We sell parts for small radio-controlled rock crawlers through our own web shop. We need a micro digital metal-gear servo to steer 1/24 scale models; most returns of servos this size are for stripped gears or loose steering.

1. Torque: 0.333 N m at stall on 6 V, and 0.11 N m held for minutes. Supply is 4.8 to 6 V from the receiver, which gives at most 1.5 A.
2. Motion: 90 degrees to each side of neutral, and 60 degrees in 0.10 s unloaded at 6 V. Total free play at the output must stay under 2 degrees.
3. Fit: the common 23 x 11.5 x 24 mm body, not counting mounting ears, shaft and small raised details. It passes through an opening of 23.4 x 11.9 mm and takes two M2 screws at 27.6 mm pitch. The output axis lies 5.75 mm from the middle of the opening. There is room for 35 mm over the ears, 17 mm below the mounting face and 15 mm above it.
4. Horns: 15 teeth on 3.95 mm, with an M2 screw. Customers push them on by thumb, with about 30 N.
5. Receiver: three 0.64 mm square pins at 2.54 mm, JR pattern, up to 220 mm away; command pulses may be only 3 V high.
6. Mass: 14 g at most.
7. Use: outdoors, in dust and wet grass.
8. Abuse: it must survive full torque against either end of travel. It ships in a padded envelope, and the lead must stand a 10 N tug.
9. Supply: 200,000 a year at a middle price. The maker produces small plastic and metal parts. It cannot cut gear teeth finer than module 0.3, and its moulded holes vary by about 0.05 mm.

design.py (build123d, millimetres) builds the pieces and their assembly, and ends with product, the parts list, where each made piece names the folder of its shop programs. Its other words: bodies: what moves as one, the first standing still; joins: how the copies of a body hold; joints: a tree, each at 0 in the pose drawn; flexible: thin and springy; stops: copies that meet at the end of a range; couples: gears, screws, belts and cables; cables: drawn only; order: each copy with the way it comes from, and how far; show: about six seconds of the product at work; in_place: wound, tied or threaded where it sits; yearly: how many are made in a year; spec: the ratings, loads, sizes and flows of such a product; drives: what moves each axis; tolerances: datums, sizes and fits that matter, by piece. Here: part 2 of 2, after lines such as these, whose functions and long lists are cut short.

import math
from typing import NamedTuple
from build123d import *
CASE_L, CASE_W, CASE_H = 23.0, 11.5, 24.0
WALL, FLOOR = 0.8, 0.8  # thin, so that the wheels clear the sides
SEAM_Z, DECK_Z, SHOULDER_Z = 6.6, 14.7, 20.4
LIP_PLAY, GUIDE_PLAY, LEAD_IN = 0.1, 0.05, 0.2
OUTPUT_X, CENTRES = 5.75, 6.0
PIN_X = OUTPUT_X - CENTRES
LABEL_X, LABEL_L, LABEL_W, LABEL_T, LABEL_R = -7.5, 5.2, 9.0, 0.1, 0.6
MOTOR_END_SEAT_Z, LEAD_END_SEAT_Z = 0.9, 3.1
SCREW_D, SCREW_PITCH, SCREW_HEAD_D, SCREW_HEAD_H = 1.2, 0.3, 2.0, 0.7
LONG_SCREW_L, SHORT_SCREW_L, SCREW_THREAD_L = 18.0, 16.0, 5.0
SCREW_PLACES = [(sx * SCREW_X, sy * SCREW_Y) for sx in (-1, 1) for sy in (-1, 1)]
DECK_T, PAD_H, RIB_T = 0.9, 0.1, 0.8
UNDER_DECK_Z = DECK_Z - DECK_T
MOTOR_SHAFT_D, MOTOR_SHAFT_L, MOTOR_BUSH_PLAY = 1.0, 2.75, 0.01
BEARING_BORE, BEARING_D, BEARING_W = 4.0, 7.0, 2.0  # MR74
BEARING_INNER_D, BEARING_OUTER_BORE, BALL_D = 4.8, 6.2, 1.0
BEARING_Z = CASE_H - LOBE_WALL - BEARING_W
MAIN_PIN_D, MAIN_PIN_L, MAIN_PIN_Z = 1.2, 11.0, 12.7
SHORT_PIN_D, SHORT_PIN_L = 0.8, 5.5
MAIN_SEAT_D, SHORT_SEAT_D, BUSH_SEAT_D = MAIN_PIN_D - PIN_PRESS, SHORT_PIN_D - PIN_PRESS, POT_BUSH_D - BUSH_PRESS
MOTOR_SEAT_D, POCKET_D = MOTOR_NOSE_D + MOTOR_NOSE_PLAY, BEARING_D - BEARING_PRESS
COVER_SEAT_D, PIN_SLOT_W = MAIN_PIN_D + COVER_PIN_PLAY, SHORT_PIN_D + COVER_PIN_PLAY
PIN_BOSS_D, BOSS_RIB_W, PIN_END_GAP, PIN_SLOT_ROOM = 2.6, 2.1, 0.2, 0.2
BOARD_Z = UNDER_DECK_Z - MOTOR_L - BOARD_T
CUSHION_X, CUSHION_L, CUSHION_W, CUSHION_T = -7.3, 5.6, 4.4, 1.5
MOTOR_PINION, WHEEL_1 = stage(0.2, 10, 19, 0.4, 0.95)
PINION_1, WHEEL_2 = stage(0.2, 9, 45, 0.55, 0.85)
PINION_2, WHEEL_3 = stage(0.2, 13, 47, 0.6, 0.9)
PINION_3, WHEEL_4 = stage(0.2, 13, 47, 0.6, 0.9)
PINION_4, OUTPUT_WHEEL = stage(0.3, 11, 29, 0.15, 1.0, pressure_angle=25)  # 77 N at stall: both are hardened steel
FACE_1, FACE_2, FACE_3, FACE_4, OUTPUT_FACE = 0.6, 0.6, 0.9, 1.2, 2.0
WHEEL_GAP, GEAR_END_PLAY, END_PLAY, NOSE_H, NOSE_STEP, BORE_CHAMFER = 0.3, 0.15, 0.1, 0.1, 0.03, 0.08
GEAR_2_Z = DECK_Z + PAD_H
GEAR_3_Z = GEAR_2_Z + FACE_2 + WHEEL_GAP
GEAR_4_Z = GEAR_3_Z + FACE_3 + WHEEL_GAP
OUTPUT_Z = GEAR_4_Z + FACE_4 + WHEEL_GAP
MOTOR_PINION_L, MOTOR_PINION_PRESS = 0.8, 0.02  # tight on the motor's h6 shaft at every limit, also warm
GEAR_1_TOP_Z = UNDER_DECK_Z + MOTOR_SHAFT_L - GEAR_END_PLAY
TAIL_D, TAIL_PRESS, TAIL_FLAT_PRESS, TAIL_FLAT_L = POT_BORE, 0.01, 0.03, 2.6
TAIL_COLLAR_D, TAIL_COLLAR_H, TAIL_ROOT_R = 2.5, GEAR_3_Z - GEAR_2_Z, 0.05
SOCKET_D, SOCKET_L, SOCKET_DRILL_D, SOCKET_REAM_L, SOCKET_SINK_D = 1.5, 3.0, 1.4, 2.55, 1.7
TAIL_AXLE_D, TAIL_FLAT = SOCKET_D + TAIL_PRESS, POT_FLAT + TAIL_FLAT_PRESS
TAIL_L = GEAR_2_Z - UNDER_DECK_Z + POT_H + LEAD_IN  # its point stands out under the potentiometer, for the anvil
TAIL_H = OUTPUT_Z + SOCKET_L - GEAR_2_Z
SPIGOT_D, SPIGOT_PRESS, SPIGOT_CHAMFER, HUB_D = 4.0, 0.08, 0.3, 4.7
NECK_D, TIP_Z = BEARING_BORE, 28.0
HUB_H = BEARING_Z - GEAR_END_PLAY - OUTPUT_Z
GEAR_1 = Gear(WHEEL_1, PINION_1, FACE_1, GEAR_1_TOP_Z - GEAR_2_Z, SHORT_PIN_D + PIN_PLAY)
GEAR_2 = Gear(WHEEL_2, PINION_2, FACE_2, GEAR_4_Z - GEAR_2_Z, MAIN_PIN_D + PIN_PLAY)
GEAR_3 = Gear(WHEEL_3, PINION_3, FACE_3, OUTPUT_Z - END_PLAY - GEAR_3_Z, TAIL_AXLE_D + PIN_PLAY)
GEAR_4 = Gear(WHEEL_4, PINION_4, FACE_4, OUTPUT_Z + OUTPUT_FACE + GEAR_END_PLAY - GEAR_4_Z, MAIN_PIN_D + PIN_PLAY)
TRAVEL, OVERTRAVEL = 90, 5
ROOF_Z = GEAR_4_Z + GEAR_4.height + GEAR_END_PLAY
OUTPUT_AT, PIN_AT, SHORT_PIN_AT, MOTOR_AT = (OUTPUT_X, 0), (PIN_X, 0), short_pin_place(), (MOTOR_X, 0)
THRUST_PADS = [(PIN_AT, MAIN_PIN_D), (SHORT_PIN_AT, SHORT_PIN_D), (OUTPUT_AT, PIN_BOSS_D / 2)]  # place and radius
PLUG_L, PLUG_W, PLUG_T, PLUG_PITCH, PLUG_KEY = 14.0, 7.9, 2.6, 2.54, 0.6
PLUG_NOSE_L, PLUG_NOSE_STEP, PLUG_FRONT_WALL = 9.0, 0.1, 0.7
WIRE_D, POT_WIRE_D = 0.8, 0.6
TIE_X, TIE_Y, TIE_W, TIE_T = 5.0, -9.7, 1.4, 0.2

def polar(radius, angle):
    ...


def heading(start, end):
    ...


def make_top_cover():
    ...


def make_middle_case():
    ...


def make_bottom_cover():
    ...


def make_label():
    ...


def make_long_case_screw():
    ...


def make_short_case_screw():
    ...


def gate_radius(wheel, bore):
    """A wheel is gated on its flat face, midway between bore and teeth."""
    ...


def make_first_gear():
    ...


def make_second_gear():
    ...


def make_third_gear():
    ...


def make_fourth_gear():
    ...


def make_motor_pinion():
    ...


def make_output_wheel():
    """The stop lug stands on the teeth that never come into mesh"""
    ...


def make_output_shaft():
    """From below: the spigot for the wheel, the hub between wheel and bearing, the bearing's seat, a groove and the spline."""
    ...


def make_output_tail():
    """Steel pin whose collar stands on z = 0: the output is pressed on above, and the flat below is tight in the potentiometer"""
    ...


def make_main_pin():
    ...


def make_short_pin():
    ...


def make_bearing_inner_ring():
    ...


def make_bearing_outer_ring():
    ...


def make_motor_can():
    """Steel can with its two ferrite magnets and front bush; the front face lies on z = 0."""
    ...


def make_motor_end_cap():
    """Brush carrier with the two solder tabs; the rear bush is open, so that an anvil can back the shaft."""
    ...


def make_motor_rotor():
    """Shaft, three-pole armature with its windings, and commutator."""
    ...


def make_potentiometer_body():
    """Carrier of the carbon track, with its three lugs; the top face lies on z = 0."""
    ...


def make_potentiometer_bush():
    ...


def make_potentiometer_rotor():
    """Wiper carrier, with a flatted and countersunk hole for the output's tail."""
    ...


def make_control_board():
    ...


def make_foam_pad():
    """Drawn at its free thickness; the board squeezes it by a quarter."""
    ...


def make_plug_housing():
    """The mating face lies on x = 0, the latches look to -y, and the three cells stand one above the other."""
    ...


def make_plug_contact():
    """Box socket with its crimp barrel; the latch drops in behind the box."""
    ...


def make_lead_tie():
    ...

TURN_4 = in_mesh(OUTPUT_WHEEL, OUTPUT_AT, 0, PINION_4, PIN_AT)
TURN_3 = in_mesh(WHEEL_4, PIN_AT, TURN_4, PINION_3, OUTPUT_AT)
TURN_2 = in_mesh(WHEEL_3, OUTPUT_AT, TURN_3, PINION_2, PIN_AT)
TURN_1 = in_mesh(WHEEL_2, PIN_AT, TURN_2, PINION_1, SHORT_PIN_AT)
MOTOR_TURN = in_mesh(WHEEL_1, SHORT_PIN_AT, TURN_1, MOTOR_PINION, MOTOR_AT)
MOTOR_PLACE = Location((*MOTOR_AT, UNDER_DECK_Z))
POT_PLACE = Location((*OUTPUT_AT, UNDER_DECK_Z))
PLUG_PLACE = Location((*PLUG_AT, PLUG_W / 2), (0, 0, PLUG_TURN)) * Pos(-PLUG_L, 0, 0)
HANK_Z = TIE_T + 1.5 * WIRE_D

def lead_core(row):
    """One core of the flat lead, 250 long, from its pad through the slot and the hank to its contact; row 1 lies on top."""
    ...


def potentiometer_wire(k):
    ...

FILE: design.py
if __name__ == "__main__":
    long_screw, short_screw, contact = make_long_case_screw(), make_short_case_screw(), make_plug_contact()
    assembly = Compound(children=[
        Location((0, 0, 0)) * make_middle_case(),  # Middle case-1
        Location((0, 0, 0)) * make_top_cover(),  # Top cover-1
        Location((0, 0, 0)) * make_bottom_cover(),  # Bottom cover-1
        *[Location((x, y, MOTOR_END_SEAT_Z), (180, 0, 0)) * long_screw for x, y in SCREW_PLACES if x < 0],  # Long case screw
        *[Location((x, y, LEAD_END_SEAT_Z), (180, 0, 0)) * short_screw for x, y in SCREW_PLACES if x > 0],  # Short case screw
        Location((LABEL_X, 0, SHOULDER_Z)) * make_label(),  # Label-1
        Location((*PIN_AT, MAIN_PIN_Z)) * make_main_pin(),  # Main pin-1
        Location((*SHORT_PIN_AT, UNDER_DECK_Z)) * make_short_pin(),  # Short pin-1
        MOTOR_PLACE * make_motor_can(),  # Motor can-1
        MOTOR_PLACE * make_motor_end_cap(),  # Motor end cap-1
        MOTOR_PLACE * make_motor_rotor(),  # Motor rotor-1
        MOTOR_PLACE * Location((0, 0, MOTOR_SHAFT_L - MOTOR_PINION_L), (0, 0, MOTOR_TURN)) * make_motor_pinion(),  # Motor pinion-1
        Location((*SHORT_PIN_AT, GEAR_1_TOP_Z), (0, 0, TURN_1)) * Rot(180, 0, 0) * make_first_gear(),  # First gear-1
        Location((*PIN_AT, GEAR_2_Z), (0, 0, TURN_2)) * make_second_gear(),  # Second gear-1
        Location((*OUTPUT_AT, GEAR_3_Z), (0, 0, TURN_3)) * make_third_gear(),  # Third gear-1
        Location((*PIN_AT, GEAR_4_Z), (0, 0, TURN_4)) * make_fourth_gear(),  # Fourth gear-1
        Location((*OUTPUT_AT, OUTPUT_Z)) * make_output_shaft(),  # Output shaft-1
        Location((*OUTPUT_AT, OUTPUT_Z)) * make_output_wheel(),  # Output wheel-1
        Location((*OUTPUT_AT, GEAR_2_Z)) * make_output_tail(),  # Output tail-1
        Location((*OUTPUT_AT, BEARING_Z)) * make_bearing_inner_ring(),  # Bearing inner ring-1
        Location((*OUTPUT_AT, BEARING_Z)) * make_bearing_outer_ring(),  # Bearing outer ring-1
        POT_PLACE * make_potentiometer_body(),  # Potentiometer body-1
        POT_PLACE * make_potentiometer_bush(),  # Potentiometer bush-1
        POT_PLACE * make_potentiometer_rotor(),  # Potentiometer rotor-1
        Location((0, 0, BOARD_Z)) * make_control_board(),  # Control board-1
        Location((CUSHION_X, 0, FLOOR)) * make_foam_pad(),  # Foam pad-1
        PLUG_PLACE * make_plug_housing(),  # Plug housing-1
        *[PLUG_PLACE * Pos(PLUG_FRONT_WALL, 0, row * PLUG_PITCH) * contact for row in (-1, 0, 1)],  # Plug contact
        Location((TIE_X, TIE_Y, HANK_Z)) * make_lead_tie(),  # Lead tie-1
    ])

UP, DOWN = [0, 0, 1], [0, 0, -1]
SEAT_POSITION, BORE_POSITION, CUT_PLACE, GEAR_PLACE, MOULDED_PLACE = 0.04, 0.035, 0.02, 0.025, 0.05
POCKET_SIZE, HARDENED_SIZE, GROUND_SIZE = [-0.045, 0.045], [-0.01, 0.01], [-0.003, 0.003]
DECK_SEAT_Z, TOWER_SEAT_Z, SLOT_SEAT_Z = DECK_Z - DECK_T / 2, BEARING_Z + BEARING_W / 2, UNDER_DECK_Z + SHORT_PIN_L - PIN_END_GAP
SLOT_END = Vector(*SHORT_PIN_AT, SLOT_SEAT_Z) - polar(PIN_SLOT_ROOM / 2, math.radians(heading(SHORT_PIN_AT, PIN_AT)))
DECK_SEATS = [(PIN_AT, MAIN_SEAT_D), (SHORT_PIN_AT, SHORT_SEAT_D), (MOTOR_AT, MOTOR_SEAT_D), (OUTPUT_AT, BUSH_SEAT_D)]
CASE_PLASTIC = {"material": "PBT-GF30", "finish": "glossy black plastic"}  # takes up no water, and stays stiff beside a hot motor
GEAR_STEEL = {"material": "alloy steel 42CrMo4", "finish": "steel"}
MOTOR = "brushed DC motor, flat can 8 x 10 x 11.1, 6 V, 36000 rpm, stall 1.7 mN m at 1.2 A"
POTENTIOMETER = "servo potentiometer 8 mm, 5k linear, 210 deg, with bush and hollow rotor"
BEARING = "ball bearing MR74, 4 x 7 x 2"
PLUG = "JR servo plug, 3 pole, 2.54 mm, 3 A, with crimp contacts"
SCREWS = [f"{kind} case screw-{k}" for kind in ("Long", "Short") for k in (1, 2)]
CONTACTS = [f"Plug contact-{k}" for k in range(1, 4)]


def bought_screw(length, grams):
    return {"bought": f"thread-forming pan head screw {SCREW_D} x {length:g}, cross recess", "material": "steel", "finish": "nickel", "grams": grams,
            "threads": [{"male": True, "d": SCREW_D, "pitch": -SCREW_PITCH, "from": [0, 0, -length], "to": [0, 0, SCREW_THREAD_L - length]}]}


def hinge(name, at, z):
    return {"name": name, "type": "hinge", "on": "case", "moves": name, "at": [*at, z], "axis": UP}


def mesh(follows, pinion_copy, pinion, drive, wheel_copy, wheel):
    return {"follows": follows, "drive": drive, "ratio": -wheel.count / pinion.count, "between": [pinion_copy, wheel_copy]}


def gear_tolerances(wheel, bore, height):
    axis = [0, 0, height / 2]
    return {"general": "ISO 2768-fH", "datums": [[0, gate_radius(wheel, bore), 0], axis],
            "features": [{"at": axis, "d": bore, "size": HARDENED_SIZE, "position": BORE_POSITION},
                         {"at": [0, bore / 2 + 2.5 * BORE_CHAMFER, height], "place": GEAR_PLACE}]}


product = {
    "name": "Micro digital metal-gear servo",
    "yearly": 200000,
    "pieces": {
        "Middle case": {"folder": "middle_case", **CASE_PLASTIC},
        "Top cover": {"folder": "top_cover", **CASE_PLASTIC},
        "Bottom cover": {"folder": "bottom_cover", **CASE_PLASTIC},
        "Label": {"folder": "label", "material": "PET", "finish": "#5f78d0 plastic"},
        "Motor pinion": {"folder": "motor_pinion", "material": "brass C360", "finish": "brass"},
        "First gear": {"folder": "first_gear", **GEAR_STEEL},
        "Second gear": {"folder": "second_gear", **GEAR_STEEL},
        "Third gear": {"folder": "third_gear", **GEAR_STEEL},
        "Fourth gear": {"folder": "fourth_gear", **GEAR_STEEL},
        "Output shaft": {"folder": "output_shaft", "material": "brass C360", "finish": "brass"},
        "Output wheel": {"folder": "output_wheel", **GEAR_STEEL},
        "Output tail": {"folder": "output_tail", **GEAR_STEEL},
        "Control board": {"folder": "control_board", "material": "FR4", "finish": "green plastic"},
        "Foam pad": {"folder": "foam_pad", "material": "foam", "finish": "dark grey foam"},
        "Long case screw": bought_screw(LONG_SCREW_L, 0.15),
        "Short case screw": bought_screw(SHORT_SCREW_L, 0.13),
        "Main pin": {"bought": "hardened and ground pin 1.2 x 11, 60 HRC", "material": "bearing steel 100Cr6", "finish": "steel"},
        "Short pin": {"bought": "hardened and ground pin 0.8 x 5.5, 60 HRC", "material": "bearing steel 100Cr6", "finish": "steel"},
        "Bearing inner ring": {"bought": BEARING, "material": "bearing steel 100Cr6", "finish": "steel", "grams": 0.08},
        "Bearing outer ring": {"bought": BEARING, "material": "bearing steel 100Cr6", "finish": "steel", "grams": 0.16},
        "Motor can": {"bought": MOTOR, "material": "steel and ferrite", "finish": "zinc steel", "grams": 1.9},
        "Motor end cap": {"bought": MOTOR, "material": "PA6-GF30", "finish": "white plastic", "grams": 0.2},
        "Motor rotor": {"bought": MOTOR, "material": "steel and copper", "finish": "copper", "grams": 1.1},
        "Potentiometer body": {"bought": POTENTIOMETER, "material": "PBT-GF30", "finish": "#6cc04a plastic", "grams": 0.22},
        "Potentiometer bush": {"bought": POTENTIOMETER, "material": "phosphor bronze", "finish": "bronze", "grams": 0.02},
        "Potentiometer rotor": {"bought": POTENTIOMETER, "material": "acetal (POM)", "finish": "black plastic", "grams": 0.05},
        "Plug housing": {"bought": PLUG, "material": "PBT-GF30", "finish": "#26282b plastic", "grams": 0.2},
        "Plug contact": {"bought": PLUG, "material": "phosphor bronze", "finish": "gold", "grams": 0.06},
        "Lead tie": {"bought": "cable twist tie, white", "material": "PVC", "finish": "white plastic", "grams": 0.02, "flexible": True},
    },
    "bodies": {
        "case": ["Middle case-1"],
        "output": ["Output shaft-1", "Output wheel-1", "Output tail-1", "Bearing inner ring-1", "Potentiometer rotor-1"],
        "fourth gear": ["Fourth gear-1"],
        "third gear": ["Third gear-1"],
        "second gear": ["Second gear-1"],
        "first gear": ["First gear-1"],
        "motor rotor": ["Motor rotor-1", "Motor pinion-1"],
    },
    "joins": [
        ["Main pin-1", "Middle case-1", "press"],  # lightly: it is shut in between its seat's floor and the top cover
        ["Short pin-1", "Middle case-1", "press"],  # lightly: it is shut in between motor can and top cover
        ["Potentiometer bush-1", "Middle case-1", "press"],
        ["Potentiometer body-1", "Middle case-1", "glue"],
        ["Motor can-1", "Middle case-1", "glue"],
        ["Motor pinion-1", "Motor rotor-1", "press"],
        ["Control board-1", "Motor end cap-1", "solder"],
        ["Output wheel-1", "Output shaft-1", "press"],  # its serrations bite into the spigot, up to the hub
        ["Output tail-1", "Output shaft-1", "press"],  # down to the socket's floor
        ["Output tail-1", "Potentiometer rotor-1", "press"],  # lightly, on the flat, so that the wiper follows without play
        ["Bearing inner ring-1", "Output shaft-1", "press"],  # a push fit, size on size, so that the cover lifts off once its sealant is cut
        ["Bearing outer ring-1", "Top cover-1", "press"],  # a push fit that leaves the balls their play: it is shut in between shoulder and hub
        ["Foam pad-1", "Bottom cover-1", "glue"],
        ["Label-1", "Top cover-1", "glue"],
    ],
    "joints": [
        {**hinge("output", OUTPUT_AT, BEARING_Z), "range": [-TRAVEL, TRAVEL]},
        hinge("fourth gear", PIN_AT, GEAR_4_Z),
        hinge("third gear", OUTPUT_AT, GEAR_3_Z),  # it idles on the output's tail, and its angle is counted from the case
        hinge("second gear", PIN_AT, GEAR_2_Z),
        hinge("first gear", SHORT_PIN_AT, GEAR_2_Z),
        hinge("motor rotor", MOTOR_AT, UNDER_DECK_Z),
    ],
    "stops": [{"joint": "output", "at": way * (TRAVEL + OVERTRAVEL), "between": ["Output wheel-1", "Top cover-1"]} for way in (-1, 1)],
    "couples": [
        mesh("fourth gear", "Fourth gear-1", PINION_4, "output", "Output wheel-1", OUTPUT_WHEEL),
        mesh("third gear", "Third gear-1", PINION_3, "fourth gear", "Fourth gear-1", WHEEL_4),
        mesh("second gear", "Second gear-1", PINION_2, "third gear", "Third gear-1", WHEEL_3),
        mesh("first gear", "First gear-1", PINION_1, "second gear", "Second gear-1", WHEEL_2),
        mesh("motor rotor", "Motor pinion-1", MOTOR_PINION, "first gear", "First gear-1", WHEEL_1),
    ],
    # At 6 V, less 6 % in lead and bridge: 1.6 mN m x 327 x 0.64 gives 0.335 N m at stall, a third of it for long.
    # Turning the gears alone, the motor gives 60 degrees in 0.095 s; at 4.8 V the figures are 0.26 N m and 0.12 s.
    "drives": [{"joint": "output", "by": ["Motor can-1", "Motor rotor-1"], "rated": 0.11, "peak": 0.333, "speed": 600, "brake": False}],
    # Rails: 4.8 to 6 V from the receiver on the red and brown cores, 0.2 A running, 0.42 A at rated torque and 1.2 A at stall;
    #   4.2 to 5.4 V, 5 mA, through the diode D2 for the controller U1 and the potentiometer.
    # Motor: bridge Q1 to Q4 (5 A), each gate on a pin of its own, so that a leg's two switches are never on together; tabs soldered in.
    # Potentiometer: three wires, the white one to a converter input of U1. Thermistor RT1, under the motor: another converter input.
    # Command: orange core to RA3 of U1, read as a TTL input, so that pulses of 3 V count. There is no brake and no stop circuit.
    # The firmware, which is not part of this design, keeps to the range, cuts the drive after 3 s of stall and throttles it from 70 C.
    # Before a reversal it lets the motor drop below a tenth of its free speed, so that the draw stays under 1.5 A.
    "cables": [
        {"d": WIRE_D, "finish": "#5a2a28 plastic", "through": lead_core(1)},
        {"d": WIRE_D, "finish": "#e3170d plastic", "through": lead_core(0)},
        {"d": WIRE_D, "finish": "#f58a1f plastic", "through": lead_core(-1)},
        *[{"d": POT_WIRE_D, "finish": f"{colour} plastic", "through": potentiometer_wire(k)} for k, colour in enumerate(("blue", "white", "red"))],
    ],
    "order": [
        {"put": ["Middle case-1"]},
        {"put": ["Potentiometer body-1", "Potentiometer bush-1", "Potentiometer rotor-1"], "from": DOWN, "travel": 15},
        {"put": ["Motor can-1", "Motor end cap-1", "Motor rotor-1"], "from": DOWN, "travel": 15},
        {"put": ["Main pin-1", "Short pin-1"], "from": UP, "travel": 6},
        # The tail is turned until its flat drops into the rotor, pressed home, and then set to the potentiometer's electrical centre
        {"put": ["Output tail-1"], "from": UP, "travel": 8},
        # Each gear finds its axle standing. Teeth, pins and tail are greased as they go in, and the grease is no piece
        {"put": ["Second gear-1"], "from": UP, "travel": 12},
        {"put": ["Motor pinion-1"], "from": UP, "travel": 5},  # flush with the shaft, whose rear end stands on an anvil
        {"put": ["First gear-1"], "from": UP, "travel": 12},
        {"put": ["Third gear-1"], "from": UP, "travel": 12},
        {"put": ["Fourth gear-1"], "from": UP, "travel": 12},
        {"group": "shaft", "steps": [{"put": ["Output shaft-1"]}, {"put": ["Output wheel-1"], "from": DOWN, "travel": 5}]},
        # Lug toward the lead end, with an anvil under the tail's point; the final test stores what is left as the controller's neutral
        {"put": ["@shaft"], "from": UP, "travel": 15},
        {"group": "lid", "steps": [
            {"put": ["Top cover-1"]},
            {"put": ["Bearing inner ring-1", "Bearing outer ring-1"], "from": DOWN, "travel": 10},
        ]},
        # Sealant without silicone goes on both seams, into the lead's slot and over the screw heads, and is no piece
        {"put": ["@lid"], "from": UP, "travel": 16},
        {"put": ["Control board-1"], "from": DOWN, "travel": 5},
        {"group": "base", "steps": [{"put": ["Bottom cover-1"]}, {"put": ["Foam pad-1"], "from": UP, "travel": 8}]},
        {"put": ["@base"], "from": DOWN, "travel": 10},
        {"put": SCREWS, "from": DOWN, "travel": 22},
        {"put": ["Label-1"], "from": UP, "travel": 10},
        {"put": ["Plug housing-1", *CONTACTS], "from": UP, "travel": 30},
        {"put": ["Lead tie-1"], "in_place": "tied"},
    ],
    "show": [
        {"move": {"output": 45}, "seconds": 1},
        {"move": {"output": -45}, "seconds": 1.2},
        {"move": {"output": TRAVEL}, "seconds": 1.4},
        {"move": {"output": -TRAVEL}, "seconds": 1.6},
        {"move": {"output": 0}, "seconds": 1},
    ],
    # The deck's four seats are reamed in one jig; the cover's jig locates in the bearing's pocket and the short pin's slot.
    # The axles' distances then hold within 0.02 of the main pin and 0.04 at the motor, and no gear is clamped or floats past WHEEL_GAP.
    "tolerances": {
        "Middle case": {
            "general": "ISO 2768-mK",
            "datums": [[PIN_X, CASE_W / 4, DECK_Z], [*PIN_AT, DECK_SEAT_Z], [*SHORT_PIN_AT, DECK_SEAT_Z]],
            "features": [
                *[{"at": [*at, DECK_SEAT_Z], "d": d, "size": "H7", "position": SEAT_POSITION} for at, d in DECK_SEATS],
                *[{"at": [x, y + radius - PAD_H, GEAR_2_Z], "place": MOULDED_PLACE} for (x, y), radius in THRUST_PADS],
            ],
        },
        "Top cover": {
            "general": "ISO 2768-mK",
            "datums": [[PIN_X, (CASE_W - WALL) / 2, DECK_Z], [*OUTPUT_AT, TOWER_SEAT_Z], [*SLOT_END]],
            "features": [
                {"at": [*PIN_AT, TOWER_SEAT_Z], "d": COVER_SEAT_D, "size": "H7", "position": SEAT_POSITION},
                {"at": [*OUTPUT_AT, TOWER_SEAT_Z], "d": POCKET_D, "size": POCKET_SIZE},
                *[{"at": at, "place": MOULDED_PLACE} for at in (
                    [SHORT_PIN_AT[0] - SHORT_PIN_D, SHORT_PIN_AT[1], GEAR_1_TOP_Z + GEAR_END_PLAY], [PIN_X, PIN_BOSS_D / 2 - LEAD_IN, ROOF_Z],
                    [OUTPUT_X, BEARING_OUTER_BORE / 2, BEARING_Z + BEARING_W])],
            ],
        },
        **{f"{name} gear": gear_tolerances(gear.wheel, gear.bore, gear.height)
           for name, gear in (("First", GEAR_1), ("Second", GEAR_2), ("Third", GEAR_3), ("Fourth", GEAR_4))},
        "Output wheel": gear_tolerances(OUTPUT_WHEEL, SPIGOT_D, OUTPUT_FACE),
        "Motor pinion": {"general": "ISO 2768-fH", "features": [{"at": [0, 0, MOTOR_PINION_L / 2], "size": "H6"}]},
        "Output shaft": {
            "general": "ISO 2768-fH",
            "datums": [[0, (NECK_D + HUB_D) / 4, HUB_H], [0, NECK_D / 2, HUB_H + BEARING_W / 2]],
            "features": [
                {"at": [0, NECK_D / 2, HUB_H + BEARING_W / 2], "size": "h7"},
                {"at": [0, (SPIGOT_D + SPIGOT_PRESS) / 2, OUTPUT_FACE / 2], "size": "h8"},
                {"at": [0, 0, SOCKET_L / 2], "size": "H6", "position": BORE_POSITION},
                {"at": [0, SOCKET_DRILL_D / 4, SOCKET_L], "place": CUT_PLACE},
            ],
        },
        "Output tail": {
            "general": "ISO 2768-fH",
            "datums": [[0, (TAIL_D + TAIL_COLLAR_D) / 4, 0], [0, TAIL_AXLE_D / 2, TAIL_H / 2]],
            "features": [
                {"at": [0, TAIL_AXLE_D / 2, TAIL_H / 2], "size": GROUND_SIZE},
                {"at": [0, TAIL_D / 2, -DECK_T], "size": GROUND_SIZE},
                *[{"at": at, "place": CUT_PLACE}
                  for at in ([TAIL_FLAT, 0, TAIL_FLAT_L / 2 - TAIL_L], [0, (TAIL_D + TAIL_COLLAR_D) / 4, TAIL_COLLAR_H], [0, 0, TAIL_H])],
            ],
        },
    },
    "spec": {
        "grams": 12,
        "volts": 6,
        "mates": [["Output shaft-1", "M2"]],
        "loads": [{"joint": "output", "newton_metres": 0.333}],
    },
}
